We sell home goods online only and want an entry-level round robot that sweeps, vacuums and mops hard floors.
It goes out by parcel post, and one return wipes out the profit on several sales.

1. Volume: 200,000 a year. Factory cost, packed: US$8 at most.
2. Body no more than 260 mm across and 72 mm high, to pass under low furniture. The sweeping brushes may stand out further, and should reach at least 25 mm past the rim towards the corners ahead.
3. Mass under 650 g, for postage.
4. Picks up hair, 0.5 mm sand and crumbs up to 4 mm. Crosses a 2 mm lip between floorings.
5. Travels at 0.2 m/s or more, and gets away from walls and furniture unaided. No app, map or remote control.
6. Runs 1.4 hours per charge from a 3.7 V lithium supply, at about 3 W. Charges at 5 V through USB-C, with plug bodies up to 12.35 x 6.5 mm. It must not start while charging, and the battery needs a UN 38.3 report.
7. Holds at least 100 ml of dust. The customer empties it, cleans the filter and changes brushes and cloth without tools.
8. Wipes a strip at least 110 mm wide with a damp cloth.
9. A tangled brush or jammed wheel must not burn out a motor or strip a gear.
10. In its carton it survives a 0.8 m drop and arrives with nothing loose.
11. It must read as a robot cleaner in a thumbnail picture: dark, with gloss and matt surfaces.

The maker is a general small-appliance firm with its own tool room, plastics moulding, metal pressing, die casting, painting, printing, electronics and assembly lines. It buys turned, headed, rubber, foam and textile parts, motors and batteries from the usual suppliers.

The designer's answer:

## What the floor and the price ask for

The robot weighs between 5 and 6 N and meets about 0.3 N of drag on an open floor. The hard case is a wall, where it must turn away with no map. At US$8 every motor and sensor has to earn its place, so I start with the steering.

## Turning away from a wall with one motor

The usual layout has two separately driven wheels, a moving bumper with switches, and a motor for each brush: four drive motors, plus the logic. The other way is a pair of wheels on one axle, in a carrier that can swivel endlessly, driven through an upright spindle on the swivel axis. On open floor both tyres grip, and as they are fast on one axle, neither can run ahead of the other, which keeps the carrier straight. At a wall the drive torque builds until a tyre slips and the carrier turns to a free direction. One motor does it, without a switch. It wanders instead of cleaning in rows, but the brief asks for no map and the price decides.

The carrier sits at the front, 130 mm ahead of two free rear wheels. It bears on the roof of its well through two greased pads, before and behind the spindle. The wheels push at floor level, 25 mm below the pads. With 2.3 N on them at 16.2 mm radius, the carrier stays flat up to 2.3 x 16.2 / 25 = 1.5 N. I estimate that it swivels at 1 N.

## Gearing the motor down

A 130-size motor runs at 7,000 rpm. A worm and 24-tooth wheel, a 14:30 spur pair and 16:12 bevels give 24 x 30/14 x 12/16 = 38.6:1, so the axle turns at 181 rpm. On 24 mm tyres that is 0.23 m/s.

Drag of 0.3 N takes 0.3 x 12 = 3.6 mN m at the axle, and each brush takes about 3 mN m through 56:1. At the motor that makes 3.6/38.6 + 6/56 = 0.2 mN m, or 0.5 with the train at about 40% efficiency. The motor is rated at 0.8. At the wall, 1 N asks for about 1 mN m for a second or so, against a peak of 4.

In each mesh one gear is acetal and the other nylon. The shafts are headed steel wire, with upset collars against which gears are pressed, and they run in greased holes moulded in the nylon gear case and the acetal carrier. Below 300 rpm that suffices, and it saves the ball bearings.

## Brushes that may tangle

The brushes turn 66.5 mm from the gearbox's two small pulleys, centre to centre. A row of gears could reach them, but would not give way to hair or a cable. Two stretched rubber belts do: they slip at about 9 mN m on the brush, three times the running torque. A gear on the layshaft and an equal idler make the brushes turn opposite ways. Each brush sweeps a 102 mm circle. Its hub sits on a square post and a split pin, and pulls off by hand.

## Getting dirt up and keeping it

Sand of 0.5 mm falls at about 3.7 m/s, so the air must rise faster. I expect 1.5 l/s from a 48 mm impeller at 10,000 rpm. The soft mouth, 54 x 6 mm with rounded corners, has 319 mm², which gives 4.7 m/s; the bin's inlet has 342 mm², which gives 4.4. The duct between them climbs at 17 degrees with a similar section. The mouth's front lip is relieved to 4.6 mm above the floor for crumbs. A scraper behind it stops 0.8 mm short of the floor, because its drag could make the carrier swivel in the open.

A flat-bottomed bin on top of the blower would also fit under 72 mm, but would spend height on volume. I let the bin straddle duct and blower, with a deep pocket on each side where dirt settles below the inlet. A rubber flap closes the inlet when the fan stops. Air rises through a flat felt filter, crosses under the cover and drops down a tube to the fan.

Two sponge rings seal the bin. Squeezed from 3 to 2 mm they press at about 10 kPa over 656 mm², or 6.5 N. The lid holds the bin down with two catches, estimated to hold 16 N.

## The cloth

The cloth is 128 mm wide, so its edge at 64 mm passes the rear hubs' inner faces at 67.75. It hangs on two hook patches sunk 1 mm into the base, and the rest trails on the floor. A sprung plate would wipe harder, but would take weight off the driven tyres.

## Housing for moulding and for the picture

The outside is ABS, with 1.8 mm walls on the main pieces. The side wall is two gloss arcs; each needs only one slide, for the exhaust slots behind or the charging window in front. A matt panel carries the lid, the bin's well and a turret. The turret is empty and stands 6 mm above the panel: it is there for the thumbnail, and the listing must not promise navigation. The square key is a blank that balances the power button.

## Battery, board and leads

One bought 18650 cell of 1,200 mAh, with its own protection, lies on the left. A cradle holds it from below on a foam pad squeezed 0.6 mm, and ribs under the panel hold it from above. The board on the right carries the USB-C socket, charger, latching switch and controller. The controller starts the motors in turn and stops both if either stalls for a second. USB power holds it in reset. The drive motor's and cell's leads weave between pins on the duct, the fan's pass beside it, and none crosses a moving joint.

## Building and servicing

The base is the tray. Rear wheels, mouth, scraper and duct go in, then the gearbox, built and greased at the bench. Carrier, axle and cap follow from below, then brush shafts, belts, blower, cell and board. The upper housing is joined upside down with seven panel screws, lowered on, and held by six screws from below. Bin, lid, cloth and brushes come last, and are what the customer removes.

## Check against the brief

- Volume: moulded, headed and die-cut pieces suit 200,000 a year; capacity is to be confirmed.
- Cost: not costed; this must be done, packed, against the US$8 before release. One drive motor, plain bearings and the lack of bump switches serve it; edge sensors will add to it.
- Size: met; 230 mm across and 64 mm high. Brushes reach 32 mm past the rim, towards the front corners.
- Mass: estimated at 530 to 580 g; to be confirmed by weighing.
- Pick-up: to be tested. Crumbs of 4 mm fit under the lip, but the margin on sand is only 4.4 against 3.7 m/s.
- The 2 mm lip: to be tested. From rest a 24 mm wheel needs 0.66 of its load as push: nearly 2 N for the rear pair, though the carrier swivels at 1 N. Only the run-up, 14 mJ against about 6 mJ of lift, can carry it over; otherwise larger or softer wheels are needed. The brush hubs slope up to ride over it.
- Speed: 0.23 m/s by calculation; to be tested under load.
- Escape from walls: to be tested on several floors, as it rests on tyre friction.
- Running time: 1,200 mAh / 0.8 A = 1.5 hours at 3 W; to be tested with the edge sensors working, as the margin is thin. If it falls short, an 18650 of higher capacity must go in.
- Charging: met for the plug, in a window of about 13 x 7.4 mm at its narrowest. The lock-out is in the board's circuit and is to be tested. The UN 38.3 report must come with the cell.
- Dust: about 127 ml up to the filter by estimate, but only some 60 ml below the flap; to be tested with 100 ml inside, and if the flap jams the bin must grow. Emptying and changes without tools: met, at an estimated 4 to 7 N by hand.
- Wiping: the cloth is 128 mm wide; contact is to be tested, since only its damp weight presses it down.
- Jams: to be tested. The belts slip, but the wheel drive has no clutch and relies on the stall stop; its teeth have yet to be worked out for the motor's 4 mN m. Both brushes held take (3.6/38.6 + 18/56)/0.4 = 1 mN m, above the rated 0.8 but too little to trip the stop at 0.7 A, so the controller must also act on a smaller, longer rise.
- Drop: to be tested. Beyond the seals' push the catches have 9.5 N for about 90 g of lid and bin, or some 11 g of deceleration, so the carton's upper pad, not drawn yet, must be stepped to bear on the lid, 6 mm below the turret's top.
- Thumbnail: met in form and finish.

Stairs and edges are a need missed: the model has no edge sensors, so the robot will drive off an edge and can hit someone below. Before release it must get edge sensors that stop the drive in time, whichever way the carrier pulls; it will then wait there to be carried away, as its one motor turns it only against a wall. Their number and places have to be worked out, since the robot can also back over an edge or drop a rear wheel beside one. So have their view of the floor at the front corners, where tufts pass 12.5 times a second, the distance the robot runs on after the drive is cut, and the sensors' leads, current and socket on the board.

design.py (build123d, millimetres) builds the pieces and their assembly, and ends with product, the parts list, where each made piece names the folder of its shop programs. Its other words: bodies: what moves as one, the first standing still; joins: how the copies of a body hold; joints: a tree, each at 0 in the pose drawn; after: joints that move first; holds_by: the pair that keeps a setting, or hand, or load; lifts_off: kept on by its weight, or free to be pulled out; loose: taken away before the rest moves; stops: copies that meet at the end of a range; couples: gears, screws, belts and cables; rolls: how it runs on the floor; cables: drawn only; order: each copy with the way it comes from, and how far; show: about six seconds of the product at work; comes_out: pulls right out; along: threaded on before the wire is fixed; in_place: wound, tied or threaded where it sits; limbs: a latch, tab or flap that bends as part of its piece; yearly: how many are made in a year; spec: the ratings, loads, sizes and flows of such a product; drives: what moves each axis. Part 1 of 3:

FILE: design.py
"""Round sweeping, vacuuming and mopping robot with a bump-and-go drive. It faces +y; the exhaust is at -y."""
from math import acos, atan, atan2, cos, degrees, hypot, pi, radians, sin, tan

from build123d import *


# ---- Outside ----
R = 115                     # radius at the seam
WALL = 1.8                  # housing walls
THIN = 1.5                  # inner mouldings
DRAFT = 1
UNDERSIDE, SEAM, SHOULDER, RIM_TOP, TOP = 5, 15, 56, 58.5, 58
FLOOR = UNDERSIDE + WALL
BAND_Z, BAND_STEP, FLAT_R, SEAM_GAP = 8, 0.4, 112.8, 0.5  # the base's band, and the stepped foot under it
BLEND, PANEL_BLEND = 0.4, 0.3               # edges of the arcs' ends and vent recess, and of the panel's recesses
PANEL_R, RIM_R = 102.5, 105
REAR_END, FRONT_END = 1.5, 7.5              # the gaps between the two arcs
VENT_W, VENT_Z, VENT_DEPTH = 61, 37, 2.5
SLOTS, SLOT_PITCH, SLOT_W, SLOT_L, SLOT_Z = 7, 8.4, 2.6, 26, 35.5
TURRET_Y, TURRET_TOP, TURRET_FOOT, TURRET_MOAT = 53.5, 64, 56.5, 5.5
TURRET = (51, 51, 52, 17, 52)               # width, length, and radii of front, corner and side
LID_Y, LID_T, LID_GAP = -34.5, 2, 0.5
LID = (148, 94, 170, 55, 38)
NOTCH_W, NOTCH_END, NOTCH_Z = 14, -92, 53
BUTTON, BUTTON_D, BUTTON_DISH = (50.5, 65.5), 14, 20
KEY, KEY_W, KEY_R, KEY_DISH = (-50.5, 65.5), 16, 3.5, 21
DISH_Z, KEY_SEAT = 56.7, 55.7
BRUSHES, BRUSH_R, TUFTS, BRUSH_ANGLE = ((-72, 64), (72, 64)), 51, 6, 2  # a mirrored pair, as far out as the wall and the drive wheels allow

# ---- Screws: diameter, length, head diameter, head height, pilot, clearance hole, boss ----
SMALL_D, SMALL_L, SMALL_HEAD, SMALL_HIGH, SMALL_PILOT, SMALL_HOLE, SMALL_BOSS = 2.2, 6.5, 4.2, 1.8, 1.7, 2.5, 4.4
BIG_D, BIG_L, BIG_HEAD, BIG_HIGH, BIG_PILOT, BIG_HOLE, BIG_BOSS = 2.6, 8, 4.9, 2.1, 2, 2.9, 5.6
LONG_L = 9.5                                # small screws through two flanges
TIGHT, SNUG, PLAY = 0.06, 0.01, 0.2         # press fits, a knurl's hole in ABS, and running fits, on the diameter
KNURLED, JOURNAL = 0.02, 0.1                # a knurl's hole in acetal, and the drive's bearings, whose core pins hold 0.03
END_WALL = 1                                # the floor of a blind hub, on which its shaft stops


def polar(r, angle, about=(0, 0)):
    return (about[0] + r * cos(radians(angle)), about[1] + r * sin(radians(angle)))


# ---- Housing ----
LEDGE_R, LEDGE_Z = 94, 51.5                 # the arcs' ledge that carries the panel
LEDGE_UNDER = LEDGE_Z - WALL
TOWER_TOP, TOWER_SEAT = 42, 40
REAR_TOWERS = [polar(100, a) for a in (-20, -62, -118, -160)]
FRONT_TOWERS = [polar(100, a) for a in (68, 112)]
REAR_TIES = [polar(96.5, a) for a in (-8, -75, -105, -172)]  # panel screws
FRONT_TIES = [polar(96.5, a) for a in (16, 90, 164)]
RIB_ANGLES = [a + 7.5 for a in range(0, 360, 15) if a not in (30, 135, 210, 315)]
TURRET_SCREWS = [(x, TURRET_Y) for x in (-13, 13)]
KEY_FOOT = 51.2                             # the end of the key's screw boss
SHELF = 40                                  # floor of the finger room at each end of the bin
CATCH_W, CATCH_Z, CATCH_T, CATCH_BEND, BAY_GROW = 12, 44, 1.7, 4.2, 0.4  # the lid's catches
CATCH_BITE, CATCH_PRELOAD, CATCH_RAMP = 0.8, 0.2, 60  # the holding face's angle is taken from the pull
LID_RIB_INSET, LID_RIB_L, LID_RIB_T, LID_RIB_H = 2.2, 140, 1.3, 7  # the ring that stiffens the lid
FLOOR_VENTS = [(x, -103) for x in (-13.5, -4.5, 4.5, 13.5)]

# ---- Running gear ----
SWIVEL, WELL_R, WELL_ROOF, WELL_TOP = (0, 72), 26, 25, 26.6
TYRE_D, TYRE_W, HUB_D, HUB_W, TREADS = 24, 8, 19, 8.5, 20
AXLE_Z = TYRE_D / 2
AXLE_D, WHEEL_X = 3, 16.25
REAR_WHEELS, PIN_D, PIN_L = ((-72, -58), (72, -58)), 2.5, 24
CARRIER_W, CARRIER_R, CARRIER_TOP = 23.5, 17, 22
THRUST_R, THRUST_W, NECK_D, NECK_TOP, SEAT_L = 16.2, 19, 5.8, 26.5, 3  # the carrier's thrust pads, neck and axle seats
CAP_SCREWS, CAP_SEAT = [(0, -12.3), (0, 12.3)], 9.8
BEVEL_M, BEVEL_TEETH, PINION_TEETH = 0.8, 16, 12
BEVEL_TOE, BEVEL_BACK, PINION_TOE, PINION_BACK = 3.2, 5.8, 4.3, 7.2  # from the common apex
AXLE_L = 2 * WHEEL_X + HUB_W - 2 * END_WALL

# ---- Gearbox: gears, shafts, bevels and the carrier's seats and thrust pads get silicone grease, and run at under 300 rpm ----
MODULE, BACKLASH = 0.5, 0.12
WORM_D, WORM_L, WHEEL_TEETH, LAY_TEETH, OUTPUT_TEETH, TAKEOFF_TEETH, SHIFT = 5, 10, 24, 14, 30, 22, 0.3
SPINDLE_D, SPINDLE_L, LAY_D, LAY_Z, LAY_L = 3, 27.5, 2, 26.7, 20
SPINDLE_Z = AXLE_Z + BEVEL_TOE + END_WALL
SHAFT_COLLAR, LAY_COLLAR = (4.4, 0.9), (3.2, 0.6)  # upset collars that the gears are pressed against, across and thick
MESH_ANGLE = 60                             # from the layshaft to the spindle
LAY = polar(-MODULE * (LAY_TEETH + OUTPUT_TEETH) / 2, MESH_ANGLE, SWIVEL)
IDLER = (LAY[0] + MODULE * TAKEOFF_TEETH, LAY[1])
WORM_Y = LAY[1] - (MODULE * WHEEL_TEETH + WORM_D) / 2
CASE_FLOOR, CASE_SPLIT, CASE_ROOF, CASE_WALL = 28, 35.6, 39.2, 1.4
MOTOR_X, MOTOR_L, MOTOR_W, MOTOR_H, MOTOR_SHAFT, MOTOR_REACH = -14, 25, 20, 15, 2, 9.5  # 130-size motor
WORM_X = MOTOR_X + 2.1
BEARING_TOP, SPINDLE_BOSS, SPIGOT_D, TAKEOFF_Z = 29.3, 43.4, 8.8, 40.8
GEAR_Z = BEARING_TOP + 0.1
OUTPUT_Z = GEAR_Z + SHAFT_COLLAR[1]
CASE_SCREWS, CASE_PEGS, PEG_D = [(-18, 70), (14, 56), (13.5, 78.5)], [(-12.5, 81), (10.5, 48.5)], 2
WHEEL_FACE, GEAR_FACE = 3.4, 3.4
WHEEL_TOP = CASE_SPLIT + WHEEL_FACE / 2
IDLER_POST, IDLER_TOP = 4.4, 48

# ---- Brush drive ----
PULLEY_Z, PULLEY_H, BELT, SMALL_PULLEY, LARGE_PULLEY = 43.7, 4, 1.2, 4.5, 10.5  # pitch radii
BRUSH_WELL_R, BRUSH_ROOF = 13.8, 16
POST_Z, POST_W, COLLAR_Z, COLLAR_D, TENON_W, TENON_L = 11, 4.4, 14.5, 7.5, 2.5, 3
PRONG_D, BARB_D, BARB_Z, SLIT = 3.6, 4.3, 3.3, 1.2  # the split pin that holds a brush on
CLIP_GROOVE, CLIP_D, CLIP_T = 1.9, 4.5, 0.5  # E-clip DIN 6799
CLIP_Z = PULLEY_Z + TENON_L
BRUSH_HUB_R, BRUSH_HUB_Z, TUFT_D, TUFT_Z, TUFT_GRIP = 12, 1.5, 2.5, 4.2, 3.7
HUB_RAMP = 0.8                              # the hub's underside rises to its rim, to ride over a 2 mm lip
TUFT_DROP, TUFT_LIE = 9, 5.2                # a tuft's slope in its hole, and as the floor bends it

# ---- Air path ----
# About 1.5 l/s pass the mouth, the duct and the bin's inlet, each 300 to 345 mm2, at 4.4 to 5 m/s; sand of 0.5 mm falls at 3.7
MOUTH_Y, MOUTH_W, MOUTH_L, MOUTH_WALL, MOUTH_Z, MOUTH_RELIEF = 34, 54, 6, 1.2, 1.5, 4.6  # crumbs enter under the relieved front
SCRAPER_Y, SCRAPER_W, SCRAPER_T, SCRAPER_Z = 24, 61, 1.2, 0.8  # it stays just off the floor when lips, seals and weight bow the base
PLATE_Z, PLATE_EAR, PLATE_SCREWS, PLATE_PEGS = 11.5, 16, [(-33, 30), (33, 30)], [(-33, 36), (33, 36)]
LIP_SQUEEZE = 0.5                           # of mouth and scraper, under the plate
DUCT_H, DUCT_KNEE, DUCT_ELBOW = 6, 22, (-7.5, 22)  # clear height, and the foot and head of the 17 degree ramp
DUCT_SCREWS, DUCT_POST, DUCT_EAR = [(-30, 5), (30, 5)], 15.7, 20.4
INLET_Y, INLET_W, INLET_L, INLET_H = -7.5, 50, 7, 7
FLAP_T, FLAP_LAP, FLAP_GAP, FLAP_LAND, FLAP_LIFT = 0.3, 1.3, 1.2, 2.4, 45  # the inlet's rubber flap
FLAP_ROOT = INLET_L / 2 + FLAP_LAP + FLAP_GAP
DECK = 29.1                                 # top of duct and blower
FAN, FAN_D, FAN_EYE, BLADES = (0, -54), 48, 29, 9
SCROLL_R, SCROLL_STEP, SCROLL_Z, SCROLL_SPLIT, SCROLL_END = 33, 2.4, 17, 23, -51
SCROLL_SCREWS, SCROLL_PEGS = [polar(37.5, 48), polar(35, 135), polar(32.5, 225)], [(-33, 0), (32, -38)]
FAN_MOTOR_D, FAN_MOTOR_L, FAN_REACH, FAN_FACE, IMPELLER_Z = 24.4, 12.5, 6.5, 19.8, 19.1  # 300-size motor
FAN_SCREWS, FAN_SCREW_D, FAN_SCREW_L, FAN_SCREW_HEAD = [(0, -8), (0, 8)], 1.7, 3, 3.2  # the motor's two M1.7 holes
SEAL_T, SEAL_W = 3, 3                       # soft closed-cell EPDM sponge, 10 kPa when squeezed by a third in the 2 mm gap: 6.5 N in all
BIN_L, BIN_INSET, BIN_CORNER = 112, 5, 10   # the lid's oval, cut short for a 16 mm fingertip at each end
BIN_W = LID[1] - 2 * BIN_INSET
BIN_FOOT, BIN_SPINE, BIN_STEP, BIN_TOP, SPINE_W = 9.9, 31.1, 46.4, 54.5, 79
KEYWAY_Y, KEYWAY_W, KEYWAY_DEPTH = 10, 10, 4  # in the right leg only, so that the bin goes in one way
GRIP_W, GRIP_OUT = 14, 2                    # the ledge for a fingertip at each end
HASP_Y, HASP_W, HASP_T, HASP_GAP, HASP_FOOT, HASP_BEND = 15, 13, 1.4, 0.4, 42.5, 5.5  # the cover's catch
HASP_BARB, HASP_BITE, HASP_RAMP, THUMB_OUT = 4, 0.75, 55, 4.5
FILTER_Z, FILTER_T, FILTER_SQUEEZE, FRAME_T = BIN_STEP + THIN, 2, 0.3, 2
FRAME_Z = FILTER_Z + FILTER_T - FILTER_SQUEEZE
OUTLET, OUTLET_TIP = (0, FAN[1] - LID_Y), 26  # the tube's tip stands through the filter, which therefore goes in one way
GRID_X, GRID_Y, GRID_BAR = 16, 20, 1.6
HINGE_X, HINGE_Y, HINGE_Z, HINGE_D, HINGE_L, KNUCKLE_D, KNUCKLE_W = -BIN_L / 2 - 2.7, 15, 53.5, 1.5, 12, 4.4, 6  # one each side of the finger
MOP_Y, MOP_W, MOP_L, MOP_T = -21.5, 128, 65, 3
PATCH_W, PATCH_T, PATCH_SUNK, PATCHES = 25, 2, 1, ((-50, -4), (50, -4))  # sunk, so that the cloth hangs 1 mm clear and takes no weight off the wheels
PATCH_Z = UNDERSIDE + PATCH_SUNK - PATCH_T

# ---- Electrics ----
CELL, CELL_D, CELL_L, CELL_Z, CELL_RIBS, PAD_T = (-86, 8), 18.4, 68, 17.4, (-20, 20), 2  # protected 18650
BOARD_Z, BOARD_T = 20, 1.6
BOARD_TOP = BOARD_Z + BOARD_T
BOARD_OUTLINE = [(42, 13), (109, 13), (109, 26), (102, 45), (59, 45), (59, 74), (42, 74)]
BOARD_SCREWS = [(47, 53), (47, 18), (96, 38)]
BOARD_RESTS = [(BUTTON[0], 71.5), (104, 28)]  # ahead of the switch and the socket
USB, USB_W, USB_L, USB_H, LAMP_Y = (106.2, 20), 8.94, 6.8, 3.26, 31  # USB Type-C receptacle
FAN_PLUG, CELL_PLUG, DRIVE_PLUG, PLUG_PITCH, SOCKET_H, PLUG_H = (57, 18), (57, 28), (57, 38), 2, 6, 8  # JST PH
SWITCH_W, PLUNGER_W, PLUNGER_T, PLUNGER_L, STROKE = 8.5, 3.2, 2.6, 5.5, 2
SWITCH_PINS = [(x, y) for y in (-2.7, 2.7) for x in (-2.5, 0, 2.5)]
WEAVE_X, WEAVE_Y, WEAVE_D, WEAVE_TOP, LEAD_D = (-10, 0, 10), (24, 32), 2.4, 33, 1.3  # pins on the duct that the leads are woven through
BUTTON_STOP = 53.5

CUT, KEEP = Mode.SUBTRACT, Mode.INTERSECT
UP = (Align.CENTER, Align.CENTER, Align.MIN)


# ---- Outlines ----
def discs(d, *places):
    with BuildSketch() as s:
        with Locations(*(places or [(0, 0)])):
            Circle(d / 2)
    return s.sketch


def pads(w, h, r, *places, angle=0):
    with BuildSketch() as s:
        with Locations(*(places or [(0, 0)])):
            RectangleRounded(w, h, r, rotation=angle) if r else Rectangle(w, h, rotation=angle)
    return s.sketch


def outline(*points):
    """A polygon; a third number rounds that corner."""
    corners = [p[:2] for p in points]
    if sum(a[0] * b[1] - a[1] * b[0] for a, b in zip(corners, corners[1:] + corners[:1])) < 0:
        corners.reverse()
    with BuildSketch() as s:
        Polygon(*corners, align=None)
        for p in points:
            if len(p) == 3:
                fillet(s.vertices().sort_by_distance((*p[:2], 0))[0], p[2])
    return s.sketch


def oval(sizes, grow=0, y=0):
    """Eight tangent arcs: front and back, four corners, two sides."""
    w, h, front, corner, side = sizes
    a, b = Vector(0, h / 2 - front), Vector(w / 2 - side, 0)
    span, ra, rb = (b - a).length, front - corner, side - corner
    c = a + (b - a).normalized().rotate(Axis.Z, (1 if rb < 0 else -1) * degrees(acos((ra ** 2 + span ** 2 - rb ** 2) / (2 * ra * span)))) * ra
    u, v = (c - a) / ra, (c - b) / rb
    p, m, q = (c + way.normalized() * (corner + grow) for way in (u, u + v, v))
    ring = [(q.X, -q.Y), (w / 2 + grow, 0), (q.X, q.Y), (m.X, m.Y), (p.X, p.Y), (0, h / 2 + grow), (-p.X, p.Y), (-m.X, m.Y)]
    ring = [(i * px, i * py + y) for i in (1, -1) for px, py in ring]
    with BuildSketch() as s:
        with BuildLine():
            for k in range(0, 16, 2):
                ThreePointArc(ring[k], ring[k + 1], ring[(k + 2) % 16])
        make_face()
    return s.sketch


def cropped(grow, length, corner=0, y=0):
    """The lid's oval, grown, with its ends cut flat."""
    with BuildSketch() as s:
        add(oval(LID, grow, y))
        Rectangle(length, 4 * R, mode=KEEP)
        if corner:
            fillet(s.vertices().group_by(Axis.X)[0] + s.vertices().group_by(Axis.X)[-1], corner)
    return s.sketch


def bin_plan(grow=0, y=0):
    return cropped(grow - BIN_INSET, BIN_L + 2 * grow, BIN_CORNER + grow, y)


def eared(body, d, places, toward):
    """The outline with a round ear at each place, tied to it."""
    with BuildSketch() as s:
        add(body)
        for place in places:
            way = Vector(toward(place)) - Vector(place)
            with Locations(Vector(place) + way / 2):
                SlotCenterToCenter(way.length, d, rotation=degrees(atan2(way.Y, way.X)))
    return s.sketch


def flank(teeth, module, shift):
    """Radius and half angle of a 20 degree involute tooth at its root, foot, middle and tip."""
    pitch, pressure = module * teeth / 2, radians(20)
    base, root, tip = pitch * cos(pressure), pitch - (1.25 - shift) * module, pitch + (1 + shift) * module
    thick = module * (pi / 2 + 2 * shift * tan(pressure)) - BACKLASH / 2
    half = lambda r: thick / (2 * pitch) + tan(pressure) - pressure - tan(acos(base / r)) + acos(base / r)
    foot = max(base, root + 0.25 * module)
    return [(root, half(foot) + 0.12 * module / root), *((r, half(r)) for r in (foot, (foot + tip) / 2, tip))]


def toothed(teeth, points):
    edges = []
    for k in range(teeth):
        at = lambda i, side, n=k: polar(points[i][0], 360 * n / teeth + side * degrees(points[i][1]))
        edges += [Edge.make_line(at(0, -1), at(1, -1)), Edge.make_three_point_arc(at(1, -1), at(2, -1), at(3, -1)),
                  Edge.make_line(at(3, -1), at(3, 1)), Edge.make_three_point_arc(at(3, 1), at(2, 1), at(1, 1)),
                  Edge.make_line(at(1, 1), at(0, 1)), Edge.make_line(at(0, 1), at(0, -1, k + 1))]
    return Face(Wire(edges))


def spur(teeth, shift=0):
    return toothed(teeth, flank(teeth, MODULE, shift))


def bevel(teeth, mate, depth):
    """A straight bevel gear's section at that depth from its apex."""
    cone, reach = atan2(teeth, mate), BEVEL_M * hypot(teeth, mate) / 2
    pitch = BEVEL_M * teeth / cos(cone) / 2
    points = [(depth * tan(cone + atan((r - pitch) / reach)), a / cos(cone)) for r, a in flank(teeth / cos(cone), BEVEL_M, 0)]
    return Plane.XY.offset(depth) * toothed(teeth, points)


# ---- Features ----
def drafted(shape, start, end, draft=DRAFT, plane=Plane.XY):
    """The outline extruded from start to end, narrowing by the draft."""
    solids = []
    for face in shape.faces():
        face, way = face if face.normal_at().Z > 0 else -face, (0, 0, abs(end - start))
        solid = Solid.extrude_taper(face, way, draft) if draft else Solid.extrude(face, way)
        solids.append(plane.offset(start) * (solid if end > start else solid.mirror(Plane.XY)))
    return solids


def straight(shape, start, end, plane=Plane.XY):
    return drafted(shape, start, end, 0, plane)


def turned(points, *places):
    """A profile of (radius, z) revolved about each place."""
    solid = Solid.revolve((Plane.XZ * outline(*points)).face(), 360, Axis.Z)
    return [Pos(*place) * solid for place in places or [(0, 0)]]


def bore(d, z0, z1, *places, lead=0.3):
    """A through hole with a lead-in at both ends."""
    r = d / 2
    return turned([(0, z0), (r + lead, z0), (r, z0 + lead), (r, z1 - lead), (r + lead, z1), (0, z1)], *places)


def pilot(d, mouth, end, *places):
    """A blind hole with a lead-in."""
    return turned([(0, mouth), (d / 2 + 0.3, mouth), (d / 2, mouth + (0.3 if end > mouth else -0.3)), (d / 2, end), (0, end)], *places)


def boss(d, root, tip, *places):
    """A round boss, d across at its tip."""
    return turned([(0, root), (d / 2 + abs(tip - root) * tan(radians(0.6)), root), (d / 2, tip), (0, tip)], *places)


def peg(d, root, tip, *places):
    """A locating pin with a lead-in."""
    return turned([(0, root), (d / 2, root), (d / 2, tip - 0.3), (d / 2 - 0.3, tip), (0, tip)], *places)


def lean(height):
    return height * tan(radians(DRAFT))


# ---- Base ----
def cup(r, roof, *places):
    return drafted(discs(2 * r, *places), UNDERSIDE, roof)


def wheel_arch(grow):
    """The rear wheels' pockets."""
    r = TYRE_D / 2 + 1.5 + grow
    with BuildPart() as p:
        with BuildSketch(Plane.YZ):
            with BuildLine():
                left, right = polar(r, 177, (0, AXLE_Z)), polar(r, 3, (0, AXLE_Z))
                ThreePointArc(left, (0, AXLE_Z + r), right)
                Polyline(right, (r + 0.4, UNDERSIDE), (-r - 0.4, UNDERSIDE), left)
            make_face()
        extrude(amount=HUB_W, both=True)
        add(drafted(pads(HUB_W + 1 + 2 * grow, 3 * r, 0), UNDERSIDE, AXLE_Z + r + 1), mode=KEEP)
    return [Pos(*place) * p.part for place in REAR_WHEELS]


def pin_slots():
    """The rear pins' seats, open downward, and the throats of their snaps."""
    seat = outline((-1.5, UNDERSIDE), (1.5, UNDERSIDE), (1.3, AXLE_Z + PIN_D / 2, 1.2), (-1.3, AXLE_Z + PIN_D / 2, 1.2))
    throat = outline((-1.5, UNDERSIDE), (1.5, UNDERSIDE), (1.4, AXLE_Z - 3), (0.95, AXLE_Z - 1.4), (0.95, AXLE_Z - 0.9),
                     (-0.95, AXLE_Z - 0.9), (-0.95, AXLE_Z - 1.4), (-1.4, AXLE_Z - 3))
    with BuildPart() as p:
        for profile, length in ((seat, 16.2), (throat, PIN_L + 0.4)):
            add(straight(profile, -PIN_L, PIN_L, Plane.YZ)[0] & drafted(pads(length, 8, 0), UNDERSIDE, SEAM)[0])
    return [Pos(*place) * p.part for place in REAR_WHEELS]


def make_base():
    towers = REAR_TOWERS + FRONT_TOWERS
    with BuildPart() as p:
        # ribs that centre the arcs, trimmed to the dish
        rib = drafted(pads(5, 1.3, 0, (R - 3.7, 0)), FLOOR - 0.5, SEAM + 3, 0.6)[0]
        add([Rot(0, 0, angle) * rib for angle in RIB_ANGLES])
        add(turned([(0, FLOOR - 1), (FLAT_R - 0.8, FLOOR - 1), (R - 1, BAND_Z + 0.5), (R - 1, SEAM), (R - WALL - 0.1, SEAM),
                    (R - WALL - 0.25, SEAM + 2.2), (R - WALL - 1, SEAM + 3.2), (0, SEAM + 3.2)]), mode=KEEP)
        add(turned([(0, UNDERSIDE), (FLAT_R, UNDERSIDE, 1.5), (R - 0.2 - BAND_STEP, BAND_Z), (R - 0.2, BAND_Z), (R, SEAM - SEAM_GAP), (R - 0.6, SEAM - SEAM_GAP),
                    (R - 0.6, SEAM), (R - WALL, SEAM), (R - WALL - 0.2, BAND_Z + 0.9), (FLAT_R - 1.1, FLOOR), (0, FLOOR)]))
        add(drafted(pads(PATCH_W + 5, PATCH_W + 5, 2, *PATCHES), FLOOR - 0.5, UNDERSIDE + PATCH_SUNK + 1.4, 30))
        # wells, wheel arches and towers
        add(cup(WELL_R + 1.6, WELL_TOP, SWIVEL) + cup(BRUSH_WELL_R + 1.6, BRUSH_ROOF + 1.6, *BRUSHES) + wheel_arch(1.6))
        # each rear pin has two seats, four free snap arms and two end stops
        beside = lambda dx: [(x + s * dx, y) for x, y in REAR_WHEELS for s in (-1, 1)]
        add(drafted(pads(15.4, 5.8, 0, *REAR_WHEELS), FLOOR - 0.5, AXLE_Z + 2.8))
        add(drafted(pads(2.8, 5.1, 0, *beside(PIN_L / 2 - 2)), FLOOR - 0.5, AXLE_Z - 0.9) + drafted(pads(1.4, 5.8, 0, *beside(PIN_L / 2 + 1)), FLOOR - 0.5, AXLE_Z + 1.5))
        add(boss(7, BRUSH_ROOF, PULLEY_Z - 0.1, *BRUSHES) + boss(8.6, FLOOR - 0.5, TOWER_TOP, *towers))
        # baffles behind the two gaps
        add(drafted(pads(1.9, 15, 0.5, *[(s * (RIM_R - 1.3), (REAR_END + FRONT_END) / 2) for s in (-1, 1)]), FLOOR - 0.5, LEDGE_UNDER - 0.2, 0.55))
        # posts for plate, duct, blower, board and gearbox
        posts = [(FLOOR, PLATE_Z, PLATE_SCREWS), (FLOOR, DUCT_POST, DUCT_SCREWS), (FLOOR, BOARD_Z, BOARD_SCREWS),
                 (FLOOR, SCROLL_SPLIT - THIN, [(x + FAN[0], y + FAN[1]) for x, y in SCROLL_SCREWS]), (WELL_TOP, CASE_SPLIT - THIN, CASE_SCREWS)]
        add([b for root, tip, places in posts for b in boss(SMALL_BOSS, root - 0.5, tip, *places)])
        add([h for root, tip, places in posts for h in pilot(SMALL_PILOT, tip, tip - min(max(tip - root, 5.5), 7.5), *places)], mode=CUT)
        add(boss(3, FLOOR - 0.5, BOARD_Z, *BOARD_RESTS) + boss(2.8, FLOOR - 0.5, PLATE_Z, *PLATE_PEGS) + peg(PEG_D - PLAY, PLATE_Z, PLATE_EAR - 0.2, *PLATE_PEGS))
        # cell cradle, with gussets
        add(drafted(pads(1.4, 10, 0, *[(CELL[0] + s * (CELL_D / 2 + 0.8), CELL[1] + y) for s in (-1, 1) for y in CELL_RIBS]), FLOOR - 0.5, CELL_Z + 3, 0.6))
        add(drafted(pads(10, 1.4, 0, *[(CELL[0], CELL[1] + s * (CELL_L / 2 + 0.9)) for s in (-1, 1)]), FLOOR - 0.5, CELL_Z, 0.6))
        add(drafted(pads(6, 1.3, 0, *[(CELL[0] + s * (CELL_D / 2 + 3.8), CELL[1] + y) for s in (-1, 1) for y in CELL_RIBS]), FLOOR - 0.5, CELL_Z, 0.6))
        add(drafted(pads(1.3, 6, 0, *[(CELL[0], CELL[1] + s * (CELL_L / 2 + 3.9)) for s in (-1, 1)]), FLOOR - 0.5, CELL_Z - 1, 0.6))
        # hollows and holes
        add(cup(WELL_R, WELL_ROOF, SWIVEL) + cup(BRUSH_WELL_R, BRUSH_ROOF, *BRUSHES) + wheel_arch(0), mode=CUT)
        add(pin_slots(), mode=CUT)
        add(turned([(0, BRUSH_ROOF), (2.5, BRUSH_ROOF), (2.2, BRUSH_ROOF + 0.3), (1.9, PULLEY_Z), (0, PULLEY_Z)], *BRUSHES), mode=CUT)
        add(turned([(0, UNDERSIDE), (3.6, UNDERSIDE), (3.2, UNDERSIDE + 0.4), (2.85, TOWER_SEAT), (BIG_HOLE / 2, TOWER_SEAT), (BIG_HOLE / 2, TOWER_TOP), (0, TOWER_TOP)], *towers), mode=CUT)
        add(straight(discs(SPIGOT_D + PLAY, SWIVEL), WELL_ROOF, WELL_TOP) + straight(pads(5, 9, 0.8, *FLOOR_VENTS), UNDERSIDE, FLOOR), mode=CUT)
        add(drafted(pads(PATCH_W + 1, PATCH_W + 1, 1, *PATCHES), UNDERSIDE, UNDERSIDE + PATCH_SUNK, 10), mode=CUT)
        add(straight(mouth_ring(MOUTH_WALL + 0.15, MOUTH_Y), UNDERSIDE, FLOOR) + straight(pads(SCRAPER_W + 0.4, SCRAPER_T + 0.3, 0, (0, SCRAPER_Y)), UNDERSIDE, FLOOR), mode=CUT)
    return p.part


# ---- Upper housing ----
def half(side, end):
    """All that lies before (1) or behind (-1) an arc's drafted end."""
    points = [(end - side * 0.05, SEAM - 5), (end + side * 0.5, TOP + 5), (side * 2 * R, TOP + 5), (side * 2 * R, SEAM - 5)]
    return straight(outline(*points), -2 * R, 2 * R, Plane.YZ)


def vent_step(grow):
    """The recess in the rear wall."""
    r = R - VENT_DEPTH - lean(VENT_Z - SEAM) - grow
    ring = turned([(r, VENT_Z - grow + 0.4), (R + 1, VENT_Z - grow - 0.2), (R + 1, TOP + 2), (r - lean(TOP - VENT_Z), TOP + 2)])[0]
    return ring & drafted(pads(VENT_W + 0.6 + 2 * grow, 40, 0, (0, -R)), TOP + 3, VENT_Z - 4)[0]


def arc_room(side, end):
    inner = R - WALL
    with BuildPart() as p:
        add(turned([(RIM_R - 5, SEAM - 1), (inner + lean(1), SEAM - 1), (inner - lean(SHOULDER - SEAM), SHOULDER - 1.4, 0.6), (RIM_R + 1.7, RIM_TOP - 2.1, 0.7),
                    (RIM_R + 1.5, LEDGE_UNDER), (RIM_R - 5, LEDGE_UNDER)]))
        add(half(side, end + side * WALL), mode=KEEP)
        if side < 0:
            add(vent_step(WALL), mode=CUT)
    return p.part


def arc(side, end, towers, ties):
    """Side wall, bevelled rim and ledge, closed at both ends."""
    with BuildPart() as p:
        add(turned([(RIM_R + 0.5, SEAM), (R, SEAM), (R - lean(SHOULDER - SEAM), SHOULDER, 1), (RIM_R + 0.15, RIM_TOP, 0.5), (RIM_R, LEDGE_Z),
                    (LEDGE_R, LEDGE_Z), (LEDGE_R, LEDGE_UNDER), (RIM_R + 0.1, LEDGE_UNDER)]))
        add(half(side, end), mode=KEEP)
        if side < 0:
            add(vent_step(0), mode=CUT)
            fillet([e for e in p.edges(Select.NEW) if hypot(e.center().X, e.center().Y) > R - 1.2 and e.center().Z < SHOULDER - 2], BLEND)
        ends = [e for e in p.edges() if all(abs((e @ t).Y - end) < 1 for t in (0, 0.5, 1))]
        fillet([e for e in ends if abs(e.center().X) > RIM_R + 1 and e.center().Z > SEAM + 1], BLEND)
        add(arc_room(side, end), mode=CUT)
        add(boss(BIG_BOSS, LEDGE_UNDER + 0.5, TOWER_TOP, *towers))
        add(pilot(BIG_PILOT, TOWER_TOP, LEDGE_UNDER + 0.4, *towers) + straight(discs(SMALL_HOLE, *ties), LEDGE_UNDER, LEDGE_Z), mode=CUT)
    return p.part


def vent_slots():
    places = [((k - (SLOTS - 1) / 2) * SLOT_PITCH, SLOT_Z) for k in range(SLOTS)]
    return drafted(pads(SLOT_W + 0.1, SLOT_L, 1.2, *places), R + 2, RIM_R + 1.9, 0.7, Plane.XZ)


def make_rear_shell():
    with BuildPart() as p:
        add(arc(-1, REAR_END, REAR_TOWERS, REAR_TIES))
        add(vent_slots(), mode=CUT)
    return p.part


def charging_ports():
    """Window for a USB Type-C plug's overmould, and the charge lamp's hole."""
    z = BOARD_TOP + USB_H / 2
    return drafted(pads(13.2, 7.6, 2.5, (USB[1], z)), R + 2, RIM_R + 2, 1, Plane.YZ) + drafted(discs(3, (LAMP_Y, z)), R + 2, RIM_R + 1, 1, Plane.YZ)


def make_front_arc():
    """The bump-and-go drive turns away without a bump switch, so the arc is screwed fast from inside."""
    with BuildPart() as p:
        add(arc(1, FRONT_END, FRONT_TOWERS, FRONT_TIES))
        add(charging_ports(), mode=CUT)
    return p.part


def saddle(grow, top, y=0):
    """The bin's lower body, which straddles duct and blower; grown, it gives the well, where the keyway becomes a rib."""
    foot, spine = BIN_FOOT - grow, BIN_SPINE - (grow if grow < 0 else grow - min(grow, 0.6))
    with BuildPart() as p:
        add(drafted(bin_plan(grow - THIN + lean(top - BIN_STEP), y), top, foot))
        add(drafted(pads(SPINE_W + 0.8 - 2 * grow, 2 * BIN_W, 0, (0, y)), foot - 1, spine), mode=CUT)
        add(drafted(pads(4 * KEYWAY_DEPTH + 0.8 - 2 * grow, KEYWAY_W - 2 * grow, 1.5, (SPINE_W / 2 - KEYWAY_DEPTH, y + KEYWAY_Y)), foot - 1, spine), mode=CUT)
    return p.part


def catch_bays(grow, z0, z1):
    ends = pads(14, CATCH_W + 2 + 2 * grow, 0, *[(s * LID[0] / 2, LID_Y) for s in (-1, 1)])
    return [bay & drafted(oval(LID, BAY_GROW + grow, LID_Y), z0, z1, 0.6)[0] for bay in drafted(ends, z0, z1, 0.6)]


def catch_windows():
    return drafted(pads(8, CATCH_W + 1.6, 0, *[(s * (LID[0] / 2 + 1), LID_Y) for s in (-1, 1)]), SHELF - THIN - 1, CATCH_Z)


def notch(grow, top):
    front = LID_Y - LID[1] / 2 + 2.5
    return drafted(pads(NOTCH_W + 2 * grow, front - NOTCH_END + grow, 0.8, (0, (front + NOTCH_END - grow) / 2)), top, NOTCH_Z - grow)


def panel_recesses():
    """Lid seat, bin well, catch bays, finger notch, turret moat, and the dishes of button and key."""
    r = BUTTON_D / 2 + 0.2
    return [drafted(oval(LID, LID_GAP, LID_Y), TOP, TOP - LID_T) + drafted(oval(TURRET, TURRET_MOAT, TURRET_Y), TOP, TURRET_FOOT, 20),
            drafted(oval(LID, -0.1 - THIN, LID_Y), TOP - WALL, SHELF) + drafted(pads(KEY_DISH, KEY_DISH, KEY_R + 2.5, KEY), TOP, DISH_Z, 55),
            [saddle(0.6, SHELF + 0.5, LID_Y)] + straight(pads(KEY_W + 0.3, KEY_W + 0.3, KEY_R, KEY), DISH_Z, KEY_SEAT),
            catch_bays(0, TOP - LID_T, SHELF) + notch(0, TOP) + drafted(discs(SMALL_BOSS + 0.5, KEY), KEY_SEAT, KEY_FOOT),
            turned([(0, TOP), (BUTTON_DISH / 2, TOP), (BUTTON_DISH / 2 - 0.7, DISH_Z + 0.3), (r, DISH_Z), (r, BUTTON_STOP + 0.5), (0, BUTTON_STOP + 0.5)], BUTTON)]


def make_top_panel():
    under = TOP - WALL
    ties = REAR_TIES + FRONT_TIES
    with BuildPart() as p:
        add(turned([(0, TOP), (PANEL_R - 0.1, TOP, 0.9), (PANEL_R, LEDGE_Z), (PANEL_R - 1.5, LEDGE_Z), (PANEL_R - 1.7, under, 0.5), (0, under)]))
        # backing of the recesses, and the bin well
        add(drafted(oval(LID, LID_GAP + THIN, LID_Y), under + 0.5, TOP - LID_T - THIN))
        add(drafted(oval(LID, -0.1, LID_Y), under, SHELF - THIN))
        add(saddle(0.6 + THIN, SHELF - 0.5, LID_Y))
        add(catch_bays(THIN, TOP - LID_T - 0.5, SHELF - THIN) + notch(THIN, under + 0.3))
        add(drafted(oval(TURRET, TURRET_MOAT + THIN, TURRET_Y), under + 0.5, TURRET_FOOT - WALL))
        add(turned([(0, under + 0.5), (BUTTON_DISH / 2 + 1, under + 0.5), (BUTTON_D / 2 + 1.8, DISH_Z - 1.6), (BUTTON_D / 2 + 1.7, BUTTON_STOP), (0, BUTTON_STOP)], BUTTON))
        add(drafted(pads(KEY_DISH + 1, KEY_DISH + 1, KEY_R + 3, KEY), under + 0.5, KEY_SEAT - THIN, 25) + boss(SMALL_BOSS + 3, under, KEY_FOOT - THIN, KEY))
        add(boss(SMALL_BOSS, under + 0.5, LEDGE_Z, *ties))
        # crossed ribs that hold the cell down
        for angle in (0, 90):
            add(drafted(pads(8, 1.5, 0, *[(CELL[0] + 1, CELL[1] + y) for y in CELL_RIBS], angle=angle), under + 0.5, CELL_Z + CELL_D / 2, 0.55))
        for recess in panel_recesses():
            add(recess, mode=CUT)
        fillet([edge for wire in p.faces().filter_by(Plane.XY).sort_by(Axis.Z)[-1].inner_wires() for edge in wire.edges()], PANEL_BLEND)
        add(catch_windows(), mode=CUT)
        add(straight(inlet(SEAL_W + 0.6, INLET_Y), DECK, BIN_SPINE) + straight(discs(FAN_EYE + 2 * SEAL_W + 1.2, FAN), DECK, BIN_SPINE), mode=CUT)
        add(pilot(SMALL_PILOT, LEDGE_Z, TOP - 1.1, *ties) + straight(discs(SMALL_HOLE, *TURRET_SCREWS), TURRET_FOOT - WALL, TURRET_FOOT), mode=CUT)
        add(pilot(BUTTON_D + 0.4, BUTTON_STOP, BUTTON_STOP + 0.5, BUTTON) + straight(discs(SMALL_HOLE, KEY), KEY_FOOT - THIN, KEY_FOOT), mode=CUT)
    return p.part


def make_turret():
    high = TURRET_TOP - TURRET_FOOT
    screws = [(x, 0) for x, _ in TURRET_SCREWS]
    with BuildPart() as p:
        add(drafted(oval(TURRET), 0, high, 1.5))
        fillet(p.edges().group_by(Axis.Z)[-1], 0.7)
        add(drafted(oval(TURRET, -WALL), 0, high - WALL, 1.5), mode=CUT)
        add(boss(SMALL_BOSS, high - 1, 0, *screws))
        add(pilot(SMALL_PILOT, 0, high - 1.4, *screws), mode=CUT)
    return p.part


def make_square_key():
    """It balances the power button."""
    with BuildPart() as p:
        add(drafted(pads(KEY_W, KEY_W, KEY_R), 0, TOP - 0.2 - KEY_SEAT))
        fillet(p.edges().group_by(Axis.Z)[-1], 0.5)
        add(boss(SMALL_BOSS, 0, KEY_FOOT - KEY_SEAT))
        add(pilot(SMALL_PILOT, KEY_FOOT - KEY_SEAT, 1), mode=CUT)
    return p.part


def make_power_button():
    r, top = BUTTON_D / 2, TOP + 0.2 - BUTTON_STOP
    tip = BOARD_TOP + SWITCH_W + PLUNGER_L - BUTTON_STOP
    with BuildPart() as p:
        with BuildSketch(Plane.XZ):
            with BuildLine():
                Polyline((r - 0.1, top - 0.9), (r, 0), (r + 1.4, 0), (r + 1.4, -1.2), (r - 1.3, -1.2), (r - 1.5, top - 2.2), (3.1, top - 1.8), (2.9, tip - 3),
                         (0, tip - 3), (0, top))
                TangentArc((0, top), (r - 0.1, top - 0.9), tangent=(1, 0))
            make_face()
        revolve(axis=Axis.Z)
        # socket for the switch's plunger, and the stem's core
        add(straight(pads(PLUNGER_W - TIGHT, PLUNGER_T - TIGHT, 0.8), tip - 3, tip), mode=CUT)
        chamfer(p.faces().sort_by(Axis.Z)[0].inner_wires()[0].edges(), 0.2)
        add(drafted(discs(PLUNGER_T - 0.1), tip, top - 1.8, 0.5), mode=CUT)
    return p.part


def catch_profile():
    """Both sides of the barb slope, and the holding one is drawn into the panel by its preload. Radii are from the centre of the lid's end."""
    r, z, slope = LID[4], CATCH_Z - TOP + LID_T, tan(radians(CATCH_RAMP))
    edge = r + BAY_GROW + z * tan(radians(0.6))
    face = [(x, z - (x - edge - CATCH_PRELOAD) / slope) for x in (r + 0.1, edge + CATCH_BITE)]
    return [(r - CATCH_T, 0.5), (r - 0.02, 0.5), *face, (face[1][0], face[1][1] - 0.3), (r - 0.1, z - 3), (r - 1.1, z - 3)]


def make_lid():
    """A ring rib keeps it flat. With the lid's own give, the catches hold 16 N against the seals' 6.5 N; a finger in the notch adds about 7 N to free it."""
    with BuildPart() as p:
        add(drafted(cropped(-LID_RIB_INSET, LID_RIB_L), 0.5, -LID_RIB_H))
        add(drafted(cropped(-LID_RIB_INSET - LID_RIB_T + lean(LID_RIB_H), LID_RIB_L - 2 * LID_RIB_T + 2 * lean(LID_RIB_H)), -LID_RIB_H, 0.5, 0.6), mode=CUT)
        add(drafted(oval(LID), 0, LID_T))
        fillet(p.edges().group_by(Axis.Z)[-1], 0.6)
        catch = turned(catch_profile(), (LID[0] / 2 - LID[4], 0))[0] & drafted(pads(10, CATCH_W, 0, (LID[0] / 2, 0)), 1, SHELF - TOP)[0]
        with PolarLocations(0, 2):
            add(catch)
    return p.part


# ---- Dust bin ----
def inlet(grow, y=0):
    return pads(INLET_W + 2 * grow, INLET_L + 2 * grow, 3 + grow, (0, y))


def knuckles(w0, w1, *tail):
    """A hinge eye with its web between two distances from the middle, on each side."""
    with BuildSketch() as s:
        with Locations((HINGE_X, HINGE_Z)):
            Circle(KNUCKLE_D / 2)
        add(outline(*tail))
    return straight(s.sketch, w0, w1, Plane.XZ) + straight(s.sketch, -w1, -w0, Plane.XZ)


def hinge_hole(d):
    return straight(discs(d, (HINGE_X, HINGE_Z)), -HINGE_Y - HINGE_L, HINGE_Y + HINGE_L, Plane.XZ)


def bin_rooms():
    return drafted(bin_plan(-THIN), BIN_TOP, FILTER_Z) + [saddle(-THIN, FILTER_Z + 0.5)]


def bin_ports():
    r, tip = FAN_EYE / 2, OUTLET_TIP / 2
    outlet = [(0, BIN_SPINE), (r, BIN_SPINE), (r - 0.2, FILTER_Z - 3), (tip, FILTER_Z - 1), (tip - 0.1, FRAME_Z + FRAME_T), (0, FRAME_Z + FRAME_T)]
    return drafted(inlet(0, INLET_Y - LID_Y), BIN_SPINE, BIN_SPINE + INLET_H) + turned(outlet, OUTLET)


def make_bin():
    wall, y = -BIN_L / 2, INLET_Y - LID_Y
    with BuildPart() as p:
        add(drafted(bin_plan(), BIN_TOP, BIN_STEP))
        add(saddle(0, BIN_STEP + 0.5))
        web = [(HINGE_X, HINGE_Z - KNUCKLE_D / 2), (wall + 1, HINGE_Z - KNUCKLE_D / 2), (wall + 1, BIN_TOP), (HINGE_X, BIN_TOP)]
        add(knuckles(HINGE_Y - HINGE_L / 2, HINGE_Y - KNUCKLE_W / 2 - 0.2, *web) + knuckles(HINGE_Y + KNUCKLE_W / 2 + 0.2, HINGE_Y + HINGE_L / 2, *web))
        add(straight(pads(2 * GRIP_OUT, GRIP_W, 1, (wall, 0), (-wall, 0)), HINGE_Z - THIN, HINGE_Z))
        add(bin_rooms(), mode=CUT)
        # inlet collar, the rib for its flap, and the outlet tube with its tip
        add(drafted(inlet(FLAP_LAP, y), BIN_SPINE + 1, BIN_SPINE + INLET_H))
        add(drafted(pads(INLET_W - 2, FLAP_LAND, 0.5, (0, y + FLAP_ROOT + FLAP_LAND / 2)), BIN_SPINE + 1, BIN_SPINE + INLET_H, 0.6))
        add(boss(FAN_EYE + 2.4, BIN_SPINE + 1, FILTER_Z, OUTLET) + boss(OUTLET_TIP + 2.4, FILTER_Z, FRAME_Z + FRAME_T, OUTLET))
        add(bin_ports(), mode=CUT)
        add(hinge_hole(HINGE_D - SNUG), mode=CUT)
    return p.part


def make_inlet_flap():
    """Its front edge is bonded to the rib. About 25 Pa of suction lifts the rest; it falls shut when the fan stops."""
    back, front = -INLET_L / 2 - FLAP_LAP, FLAP_ROOT + FLAP_LAND
    return sheet(pads(INLET_W + 2 * FLAP_LAP, front - back, 2, (0, (front + back) / 2)), FLAP_T)


def hasp_window():
    """The gap between the catch's two legs, through which its barb is moulded."""
    tip = BIN_L / 2 - lean(BIN_TOP - BIN_STEP) - HASP_BITE - lean(BIN_TOP + THIN - BIN_STEP)
    wide = BIN_L / 2 + HASP_GAP + HASP_T + 0.3 - tip
    return drafted(pads(wide, HASP_BARB, 0, (tip + wide / 2, HASP_Y)), BIN_TOP + THIN, HASP_FOOT)[0]


def make_bin_cover():
    """Shut, it squeezes the filter by 15% with about 4 N, half of it at the catch; a thumb opens the catch with about 6 N."""
    wall, top, web = -BIN_L / 2, BIN_TOP + THIN, HINGE_X + KNUCKLE_D / 2 + 0.05
    leg, step = BIN_L / 2 + HASP_GAP, BIN_L / 2 - lean(BIN_TOP - BIN_STEP)
    with BuildPart() as p:
        add(drafted(bin_plan(), BIN_TOP, top))
        add(drafted(bin_plan(-THIN - 0.25), BIN_TOP, FRAME_Z + FRAME_T, 2))
        add(drafted(bin_plan(-THIN - 1.5), FILTER_Z, BIN_TOP), mode=CUT)
        add(boss(2, BIN_TOP, FRAME_Z + FRAME_T, *[polar(FAN_EYE / 2 + 2, a, OUTLET) for a in range(30, 360, 120)]))
        add(knuckles(HINGE_Y - KNUCKLE_W / 2, HINGE_Y + KNUCKLE_W / 2, (HINGE_X, HINGE_Z - 0.7), (web, HINGE_Z - 0.7), (web, BIN_TOP),
                     (wall + 1, BIN_TOP), (wall + 1, top), (HINGE_X - 0.5, top), (HINGE_X - 1.4, HINGE_Z + 1.6)))
        add(hinge_hole(HINGE_D + PLAY), mode=CUT)
        # thumb tab, and the catch, whose sloping barb hooks under the bin's step
        add(straight(pads(2 * THUMB_OUT, HASP_W + 0.4, 1, (-wall, HASP_Y)), BIN_TOP, top))
        add(drafted(pads(HASP_T, HASP_W, 0, (leg + HASP_T / 2, HASP_Y)), BIN_TOP, HASP_FOOT, 0.6))
        add(hasp_window(), mode=CUT)
        tip, root = [(x, BIN_STEP + (x - step) / tan(radians(HASP_RAMP))) for x in (step - HASP_BITE - 0.2, leg + 0.2)]
        barb = outline(tip, root, (leg + HASP_T - 0.2, root[1]), (leg + HASP_T - 0.2, HASP_FOOT), (leg + 0.2, HASP_FOOT))
        add(straight(barb, -BIN_W, BIN_W, Plane.XZ)[0] & hasp_window())
    return p.part


def make_hinge_pin():
    return shaft(HINGE_D, HINGE_L)


def make_filter_frame():
    with BuildPart() as p:
        with BuildSketch():
            with GridLocations(GRID_X, 0, 5, 1):
                Rectangle(GRID_BAR, BIN_W)
            with GridLocations(0, GRID_Y, 1, 3):
                Rectangle(BIN_L, GRID_BAR)
            add(bin_plan(-THIN - 1), mode=KEEP)
            add(bin_plan(-THIN - 0.3) - bin_plan(-THIN - 3.8))
            add(discs(FAN_EYE + 8, OUTLET))
            add(discs(OUTLET_TIP + 3, OUTLET), mode=CUT)
        extrude(amount=FRAME_T)
        # two ribs to pinch it by
        add(drafted(pads(GRID_BAR - 0.2, GRID_Y, 0.5, (-GRID_X, GRID_Y / 2), (GRID_X, GRID_Y / 2)), FRAME_T, BIN_TOP - 0.2 - FRAME_Z))
    return p.part


def make_filter():
    with BuildPart() as p:
        with BuildSketch():
            add(bin_plan(-THIN - 0.3))
            add(discs(OUTLET_TIP + 2.6, OUTLET), mode=CUT)
        extrude(amount=FILTER_T)
    return p.part


def make_inlet_seal():
    with BuildPart() as p:
        with BuildSketch():
            add(inlet(SEAL_W))
            add(inlet(0), mode=CUT)
        extrude(amount=SEAL_T)
    return p.part


def make_outlet_seal():
    with BuildPart() as p:
        with BuildSketch():
            Circle(FAN_EYE / 2 + SEAL_W)
            Circle(FAN_EYE / 2, mode=CUT)
        extrude(amount=SEAL_T)
    return p.part


# ---- Suction ----
def mouth_ring(grow, y=0):
    return pads(MOUTH_W + 2 * grow, MOUTH_L + 2 * grow, 2.5 + grow, (0, y))


def make_mouth():
    with BuildPart() as p:
        add(straight(mouth_ring(2.8), 0, MOUTH_WALL))
        for end in (MOUTH_Z - FLOOR, PLATE_Z + LIP_SQUEEZE - FLOOR):
            add(drafted(mouth_ring(MOUTH_WALL), 0, end))
        add(drafted(mouth_ring(0), MOUTH_Z - FLOOR, PLATE_Z + LIP_SQUEEZE - FLOOR, 0.6), mode=CUT)
        add(drafted(pads(MOUTH_W - 4, MOUTH_L, 0, (0, MOUTH_L / 2)), MOUTH_Z - FLOOR, MOUTH_RELIEF - FLOOR, 10), mode=CUT)
    return p.part


def scraper_section():
    t, low, high = SCRAPER_T / 2, SCRAPER_Z - FLOOR, PLATE_Z + LIP_SQUEEZE - FLOOR
    side = [(t / 2, low), (t, low + 3), (t, 0), (2, 0), (2, 1.2), (t, 1.2), (t, high)]
    return side + [(-y, z) for y, z in reversed(side)]

def make_scraper():
    with BuildPart() as p:
        with BuildSketch(Plane.YZ):
            add(outline(*scraper_section()))
        extrude(amount=SCRAPER_W / 2, both=True)
    return p.part


def ramp(drop):
    """The duct's floor from front to back, moved square to itself by drop."""
    points = [(MOUTH_Y + 10, PLATE_Z + THIN), (DUCT_KNEE, PLATE_Z + THIN), DUCT_ELBOW, (INLET_Y - INLET_L / 2, DECK - THIN), (INLET_Y - 10, DECK - THIN)]
    slopes = [0, *(atan2(b[1] - a[1], a[0] - b[0]) for a, b in zip(points, points[1:])), 0]
    return [(y - drop * sin((a + b) / 2) / cos((a - b) / 2), z - drop * cos((a + b) / 2) / cos((a - b) / 2)) for (y, z), a, b in zip(points, slopes, slopes[1:])]


def under(line):
    """All that lies below a line of (y, z)."""
    return straight(outline(*line, (line[-1][0], 0), (line[0][0], 0)), -R, R, Plane.YZ)[0]


def duct_plan(grow, tail=0):
    front, back = MOUTH_Y + MOUTH_L / 2 + grow, INLET_Y - INLET_L / 2 - grow - tail
    side = [(MOUTH_W / 2 + 0.3 + grow, front), (INLET_W / 2 + 0.3 + grow, back)]
    return outline(*[(s * x, y, 2 + grow) for s in (1, -1) for x, y in side[::s]])


def duct_ears():
    (x, y0), (_, y1) = PLATE_SCREWS[1], PLATE_PEGS[1]
    return (pads(9, y1 - y0 + 5.6, 1.5, *[(s * (x - 1.5), (y0 + y1) / 2 - 0.4) for s in (-1, 1)]),
            pads(8, 5.6, 2, *[(u * 0.96, v) for u, v in DUCT_SCREWS]))


def duct_holes():
    return straight(discs(SMALL_HOLE, *PLATE_SCREWS, *DUCT_SCREWS) + discs(PEG_D, *PLATE_PEGS), FLOOR, DECK)


def make_retaining_plate():
    """The duct's floor. It holds mouth and scraper down; the four screws stand outside the stream."""
    with BuildPart() as p:
        with BuildSketch(Plane.YZ):
            add(outline(*ramp(0), *reversed(ramp(THIN))))
        extrude(amount=MOUTH_W, both=True)
        add(boss(SMALL_BOSS, DUCT_POST + 1.7, DUCT_POST, *DUCT_SCREWS))
        add(straight(duct_plan(THIN + 1, 1) + duct_ears(), FLOOR, DECK), mode=KEEP)
        add(straight(mouth_ring(0, MOUTH_Y), PLATE_Z, PLATE_Z + THIN) + duct_holes(), mode=CUT)
    return p.part


def duct_room():
    floor, front = PLATE_Z + THIN, MOUTH_Y + MOUTH_L / 2
    roof = [(front + 2, floor + 0.5), (front - 3.5, floor + DUCT_H), (DUCT_KNEE + 1, floor + DUCT_H), (INLET_Y + INLET_L / 2, DECK - THIN), (INLET_Y - 10, DECK - THIN)]
    return drafted(duct_plan(0), floor - 1, DECK)[0] & under(roof)


def make_suction_duct():
    """Roof and walls of a passage of even section; the screws clamp its edge on the plate."""
    floor, front = PLATE_Z + THIN, MOUTH_Y + MOUTH_L / 2
    high = floor + DUCT_H + THIN
    with BuildPart() as p:
        add(drafted(duct_plan(THIN, SEAL_W - THIN), floor, DECK))
        add(under([(front + 4, floor + 0.6), (front - 2.9, high), (DUCT_KNEE + 1.2, high), (INLET_Y + INLET_L / 2 + SEAL_W + 0.3, DECK), (INLET_Y - 10, DECK)]), mode=KEEP)
        # land for the seal, ears, and the pins for the leads
        add(drafted(inlet(SEAL_W + 0.5, INLET_Y), floor, DECK))
        for ears, top in zip(duct_ears(), (PLATE_EAR, DUCT_EAR)):
            add(drafted(ears, floor, top))
        add(boss(WEAVE_D, high - 1, WEAVE_TOP, *[(x, y) for x in WEAVE_X for y in WEAVE_Y]))
        add(under(ramp(0)), mode=CUT)
        add(duct_room(), mode=CUT)
        add(straight(inlet(0, INLET_Y), DECK - THIN - 1, DECK) + duct_holes(), mode=CUT)
    return p.part


# ---- Blower ----
def scroll(grow, end=SCROLL_END):
    """A four-centre spiral with its tongue and exhaust duct."""
    h = SCROLL_STEP / 2
    with BuildSketch() as s:
        with BuildLine():
            start = at = Vector(h + SCROLL_R + grow, -h)
            way = Vector(0, 1)
            for k, turn in enumerate((90, 90, 90, 35)):
                curve = JernArc(at, way, SCROLL_R - k * SCROLL_STEP + grow, turn)
                at, way = curve @ 1, curve % 1
            curve = JernArc(at, way, 2.5 - grow, -176)
            at, way = curve @ 1, curve % 1
            Polyline(at, at + way * ((end - at.Y) / way.Y), (start.X + (end - start.Y) * tan(radians(9)), end), start)
        make_face()
    return s.sketch


def scroll_room(end):
    return drafted(scroll(0, SCROLL_END - 6), SCROLL_SPLIT, end)


def scroll_flange():
    return eared(eared(scroll(CASE_WALL), 6, SCROLL_SCREWS, lambda p: (p[0] * 0.85, p[1] * 0.85)), 4.4, SCROLL_PEGS, lambda p: (p[0] * 0.88, p[1]))


def make_scroll_case():
    r, floor = FAN_MOTOR_D / 2, SCROLL_Z + CASE_WALL
    with BuildPart() as p:
        add(drafted(scroll(CASE_WALL), SCROLL_SPLIT - THIN, SCROLL_Z))
        add(straight(scroll_flange(), SCROLL_SPLIT - THIN, SCROLL_SPLIT))
        add(scroll_room(floor), mode=CUT)
        # motor cup
        add(turned([(0, FAN_FACE - 6), (r + 1.4, FAN_FACE - 6), (r + 1.5, SCROLL_Z), (r + 3.5, floor), (r + 1, FAN_FACE + CASE_WALL), (0, FAN_FACE + CASE_WALL)]))
        add(turned([(0, FAN_FACE - 6), (r + 0.3, FAN_FACE - 6), (r + PLAY / 2, FAN_FACE), (3.3, FAN_FACE), (3.3, FAN_FACE + 2), (0, FAN_FACE + 2)]), mode=CUT)
        hole, sink, face = (FAN_SCREW_D + PLAY) / 2, (FAN_SCREW_HEAD + PLAY) / 2, FAN_FACE + CASE_WALL
        add(turned([(0, FAN_FACE), (hole, FAN_FACE), (hole, face - sink + hole), (sink, face), (0, face)], *FAN_SCREWS), mode=CUT)
        add(peg(PEG_D - PLAY, SCROLL_SPLIT, SCROLL_SPLIT + 2, *SCROLL_PEGS))
        add(straight(discs(SMALL_HOLE, *SCROLL_SCREWS), SCROLL_SPLIT - THIN, SCROLL_SPLIT), mode=CUT)
    return p.part


def make_scroll_cover():
    roof = DECK - CASE_WALL
    with BuildPart() as p:
        add(drafted(scroll(CASE_WALL), SCROLL_SPLIT + THIN, DECK))
        add(straight(scroll_flange(), SCROLL_SPLIT, SCROLL_SPLIT + THIN))
        add(scroll_room(roof), mode=CUT)
        # guarded inlet
        with BuildSketch(Plane.XY.offset(roof)):
            Circle(FAN_EYE / 2)
            with PolarLocations(10, 8):
                Rectangle(13, 1.2, rotation=25, mode=CUT)
            Circle(6, mode=CUT)
            Circle(4.6)
        extrude(amount=CASE_WALL, mode=CUT)
        add(straight(discs(SMALL_HOLE, *SCROLL_SCREWS), SCROLL_SPLIT, SCROLL_SPLIT + THIN) + straight(discs(PEG_D, *SCROLL_PEGS), SCROLL_SPLIT, SCROLL_SPLIT + THIN), mode=CUT)
    return p.part


def impeller_dome(rise):
    r = FAN_MOTOR_D / 2
    return turned([(0, -1), (FAN_D, -1), (FAN_D, rise), (r + 4.2 + rise / 2, rise), (r + 1.6 + rise / 2, 2.8 + rise), (0, 2.8 + rise)])


def make_impeller():
    high, stop = DECK - CASE_WALL - 0.8 - IMPELLER_Z, FAN_FACE + FAN_REACH - IMPELLER_Z
    with BuildSketch() as blade:
        with BuildLine() as line:
            ThreePointArc(polar(11, 0), polar(17, 20), polar(FAN_D / 2 - 0.8, 36))
        SlotArc(line.wire(), 1.2)
    with BuildPart() as p:
        add(impeller_dome(1.2))
        Cylinder(FAN_D / 2, high, align=UP, mode=KEEP)
        with PolarLocations(0, BLADES):
            add(drafted(blade.sketch, 0.5, high, 0.7))
        add(boss(5.4, 3, stop + END_WALL))
        add(impeller_dome(0), mode=CUT)
        add(pilot(MOTOR_SHAFT - TIGHT, 2.8, stop), mode=CUT)
    return p.part


# ---- Gearbox ----
def gear_room(grow):
    x0, x1, y0, y1 = MOTOR_X + CASE_WALL - grow, SWIVEL[0] + 9 + grow, WORM_Y - 4 - grow, SWIVEL[1] + 9 + grow
    return outline((x0, y0, 0.6 + grow), (x1, y0, 4 + grow), (x1, y1, 8.5 + grow), (x0, y1, 8.5 + grow))


def motor_room(grow):
    return pads(MOTOR_L + 0.3 + 2 * grow, MOTOR_W + PLAY + 2 * grow, 0.4 + grow, (MOTOR_X - MOTOR_L / 2 - 0.1, WORM_Y))


def motor_notches(side):
    """Openings for the motor's nose, and for its tail and terminals."""
    nose = straight(discs(6 + JOURNAL / 2, (WORM_Y, CASE_SPLIT)), MOTOR_X - 1, MOTOR_X + 2, Plane.YZ)
    return nose + drafted(pads(8, 17, 0, (MOTOR_X - MOTOR_L - 2, WORM_Y)), CASE_SPLIT, CASE_SPLIT + side * 5.3, 3)


def case_flange():
    toward = lambda p: (p[0] * 0.55, p[1] - (p[1] - LAY[1]) * 0.3)
    return eared(eared(gear_room(CASE_WALL) + motor_room(CASE_WALL), 6.4, CASE_SCREWS, toward), 5, CASE_PEGS, toward)


def make_gear_case():
    """A spigot centres it on the well, and two pegs line the lid's bearings up with its own."""
    r, pocket = SPIGOT_D / 2, NECK_TOP + 0.2
    with BuildPart() as p:
        add(straight(case_flange(), CASE_SPLIT - THIN, CASE_SPLIT))
        add(drafted(gear_room(CASE_WALL), CASE_SPLIT - THIN, WELL_TOP) + drafted(motor_room(CASE_WALL), CASE_SPLIT - THIN, WELL_TOP))
        add(turned([(0, WELL_TOP), (r, WELL_TOP), (r, WELL_ROOF + 0.5), (r - 0.3, WELL_ROOF + 0.2), (0, WELL_ROOF + 0.2)], SWIVEL))
        add(drafted(gear_room(0), CASE_SPLIT, CASE_FLOOR) + drafted(motor_room(0), CASE_SPLIT, CASE_FLOOR + 0.1), mode=CUT)
        add(boss(SPINDLE_D + 3.4, CASE_FLOOR, BEARING_TOP, SWIVEL) + boss(LAY_D + 3, CASE_FLOOR, BEARING_TOP, LAY) + peg(PEG_D, CASE_SPLIT, CASE_SPLIT + 2, *CASE_PEGS))
        add(motor_notches(-1) + straight(discs(NECK_D + 0.6, SWIVEL), WELL_ROOF, pocket), mode=CUT)
        add(bore(SPINDLE_D + JOURNAL, pocket, BEARING_TOP, SWIVEL, lead=0.2) + bore(LAY_D + JOURNAL, WELL_TOP, BEARING_TOP, LAY, lead=0.2), mode=CUT)
        add(straight(discs(SMALL_HOLE, *CASE_SCREWS), CASE_SPLIT - THIN, CASE_SPLIT), mode=CUT)
    return p.part
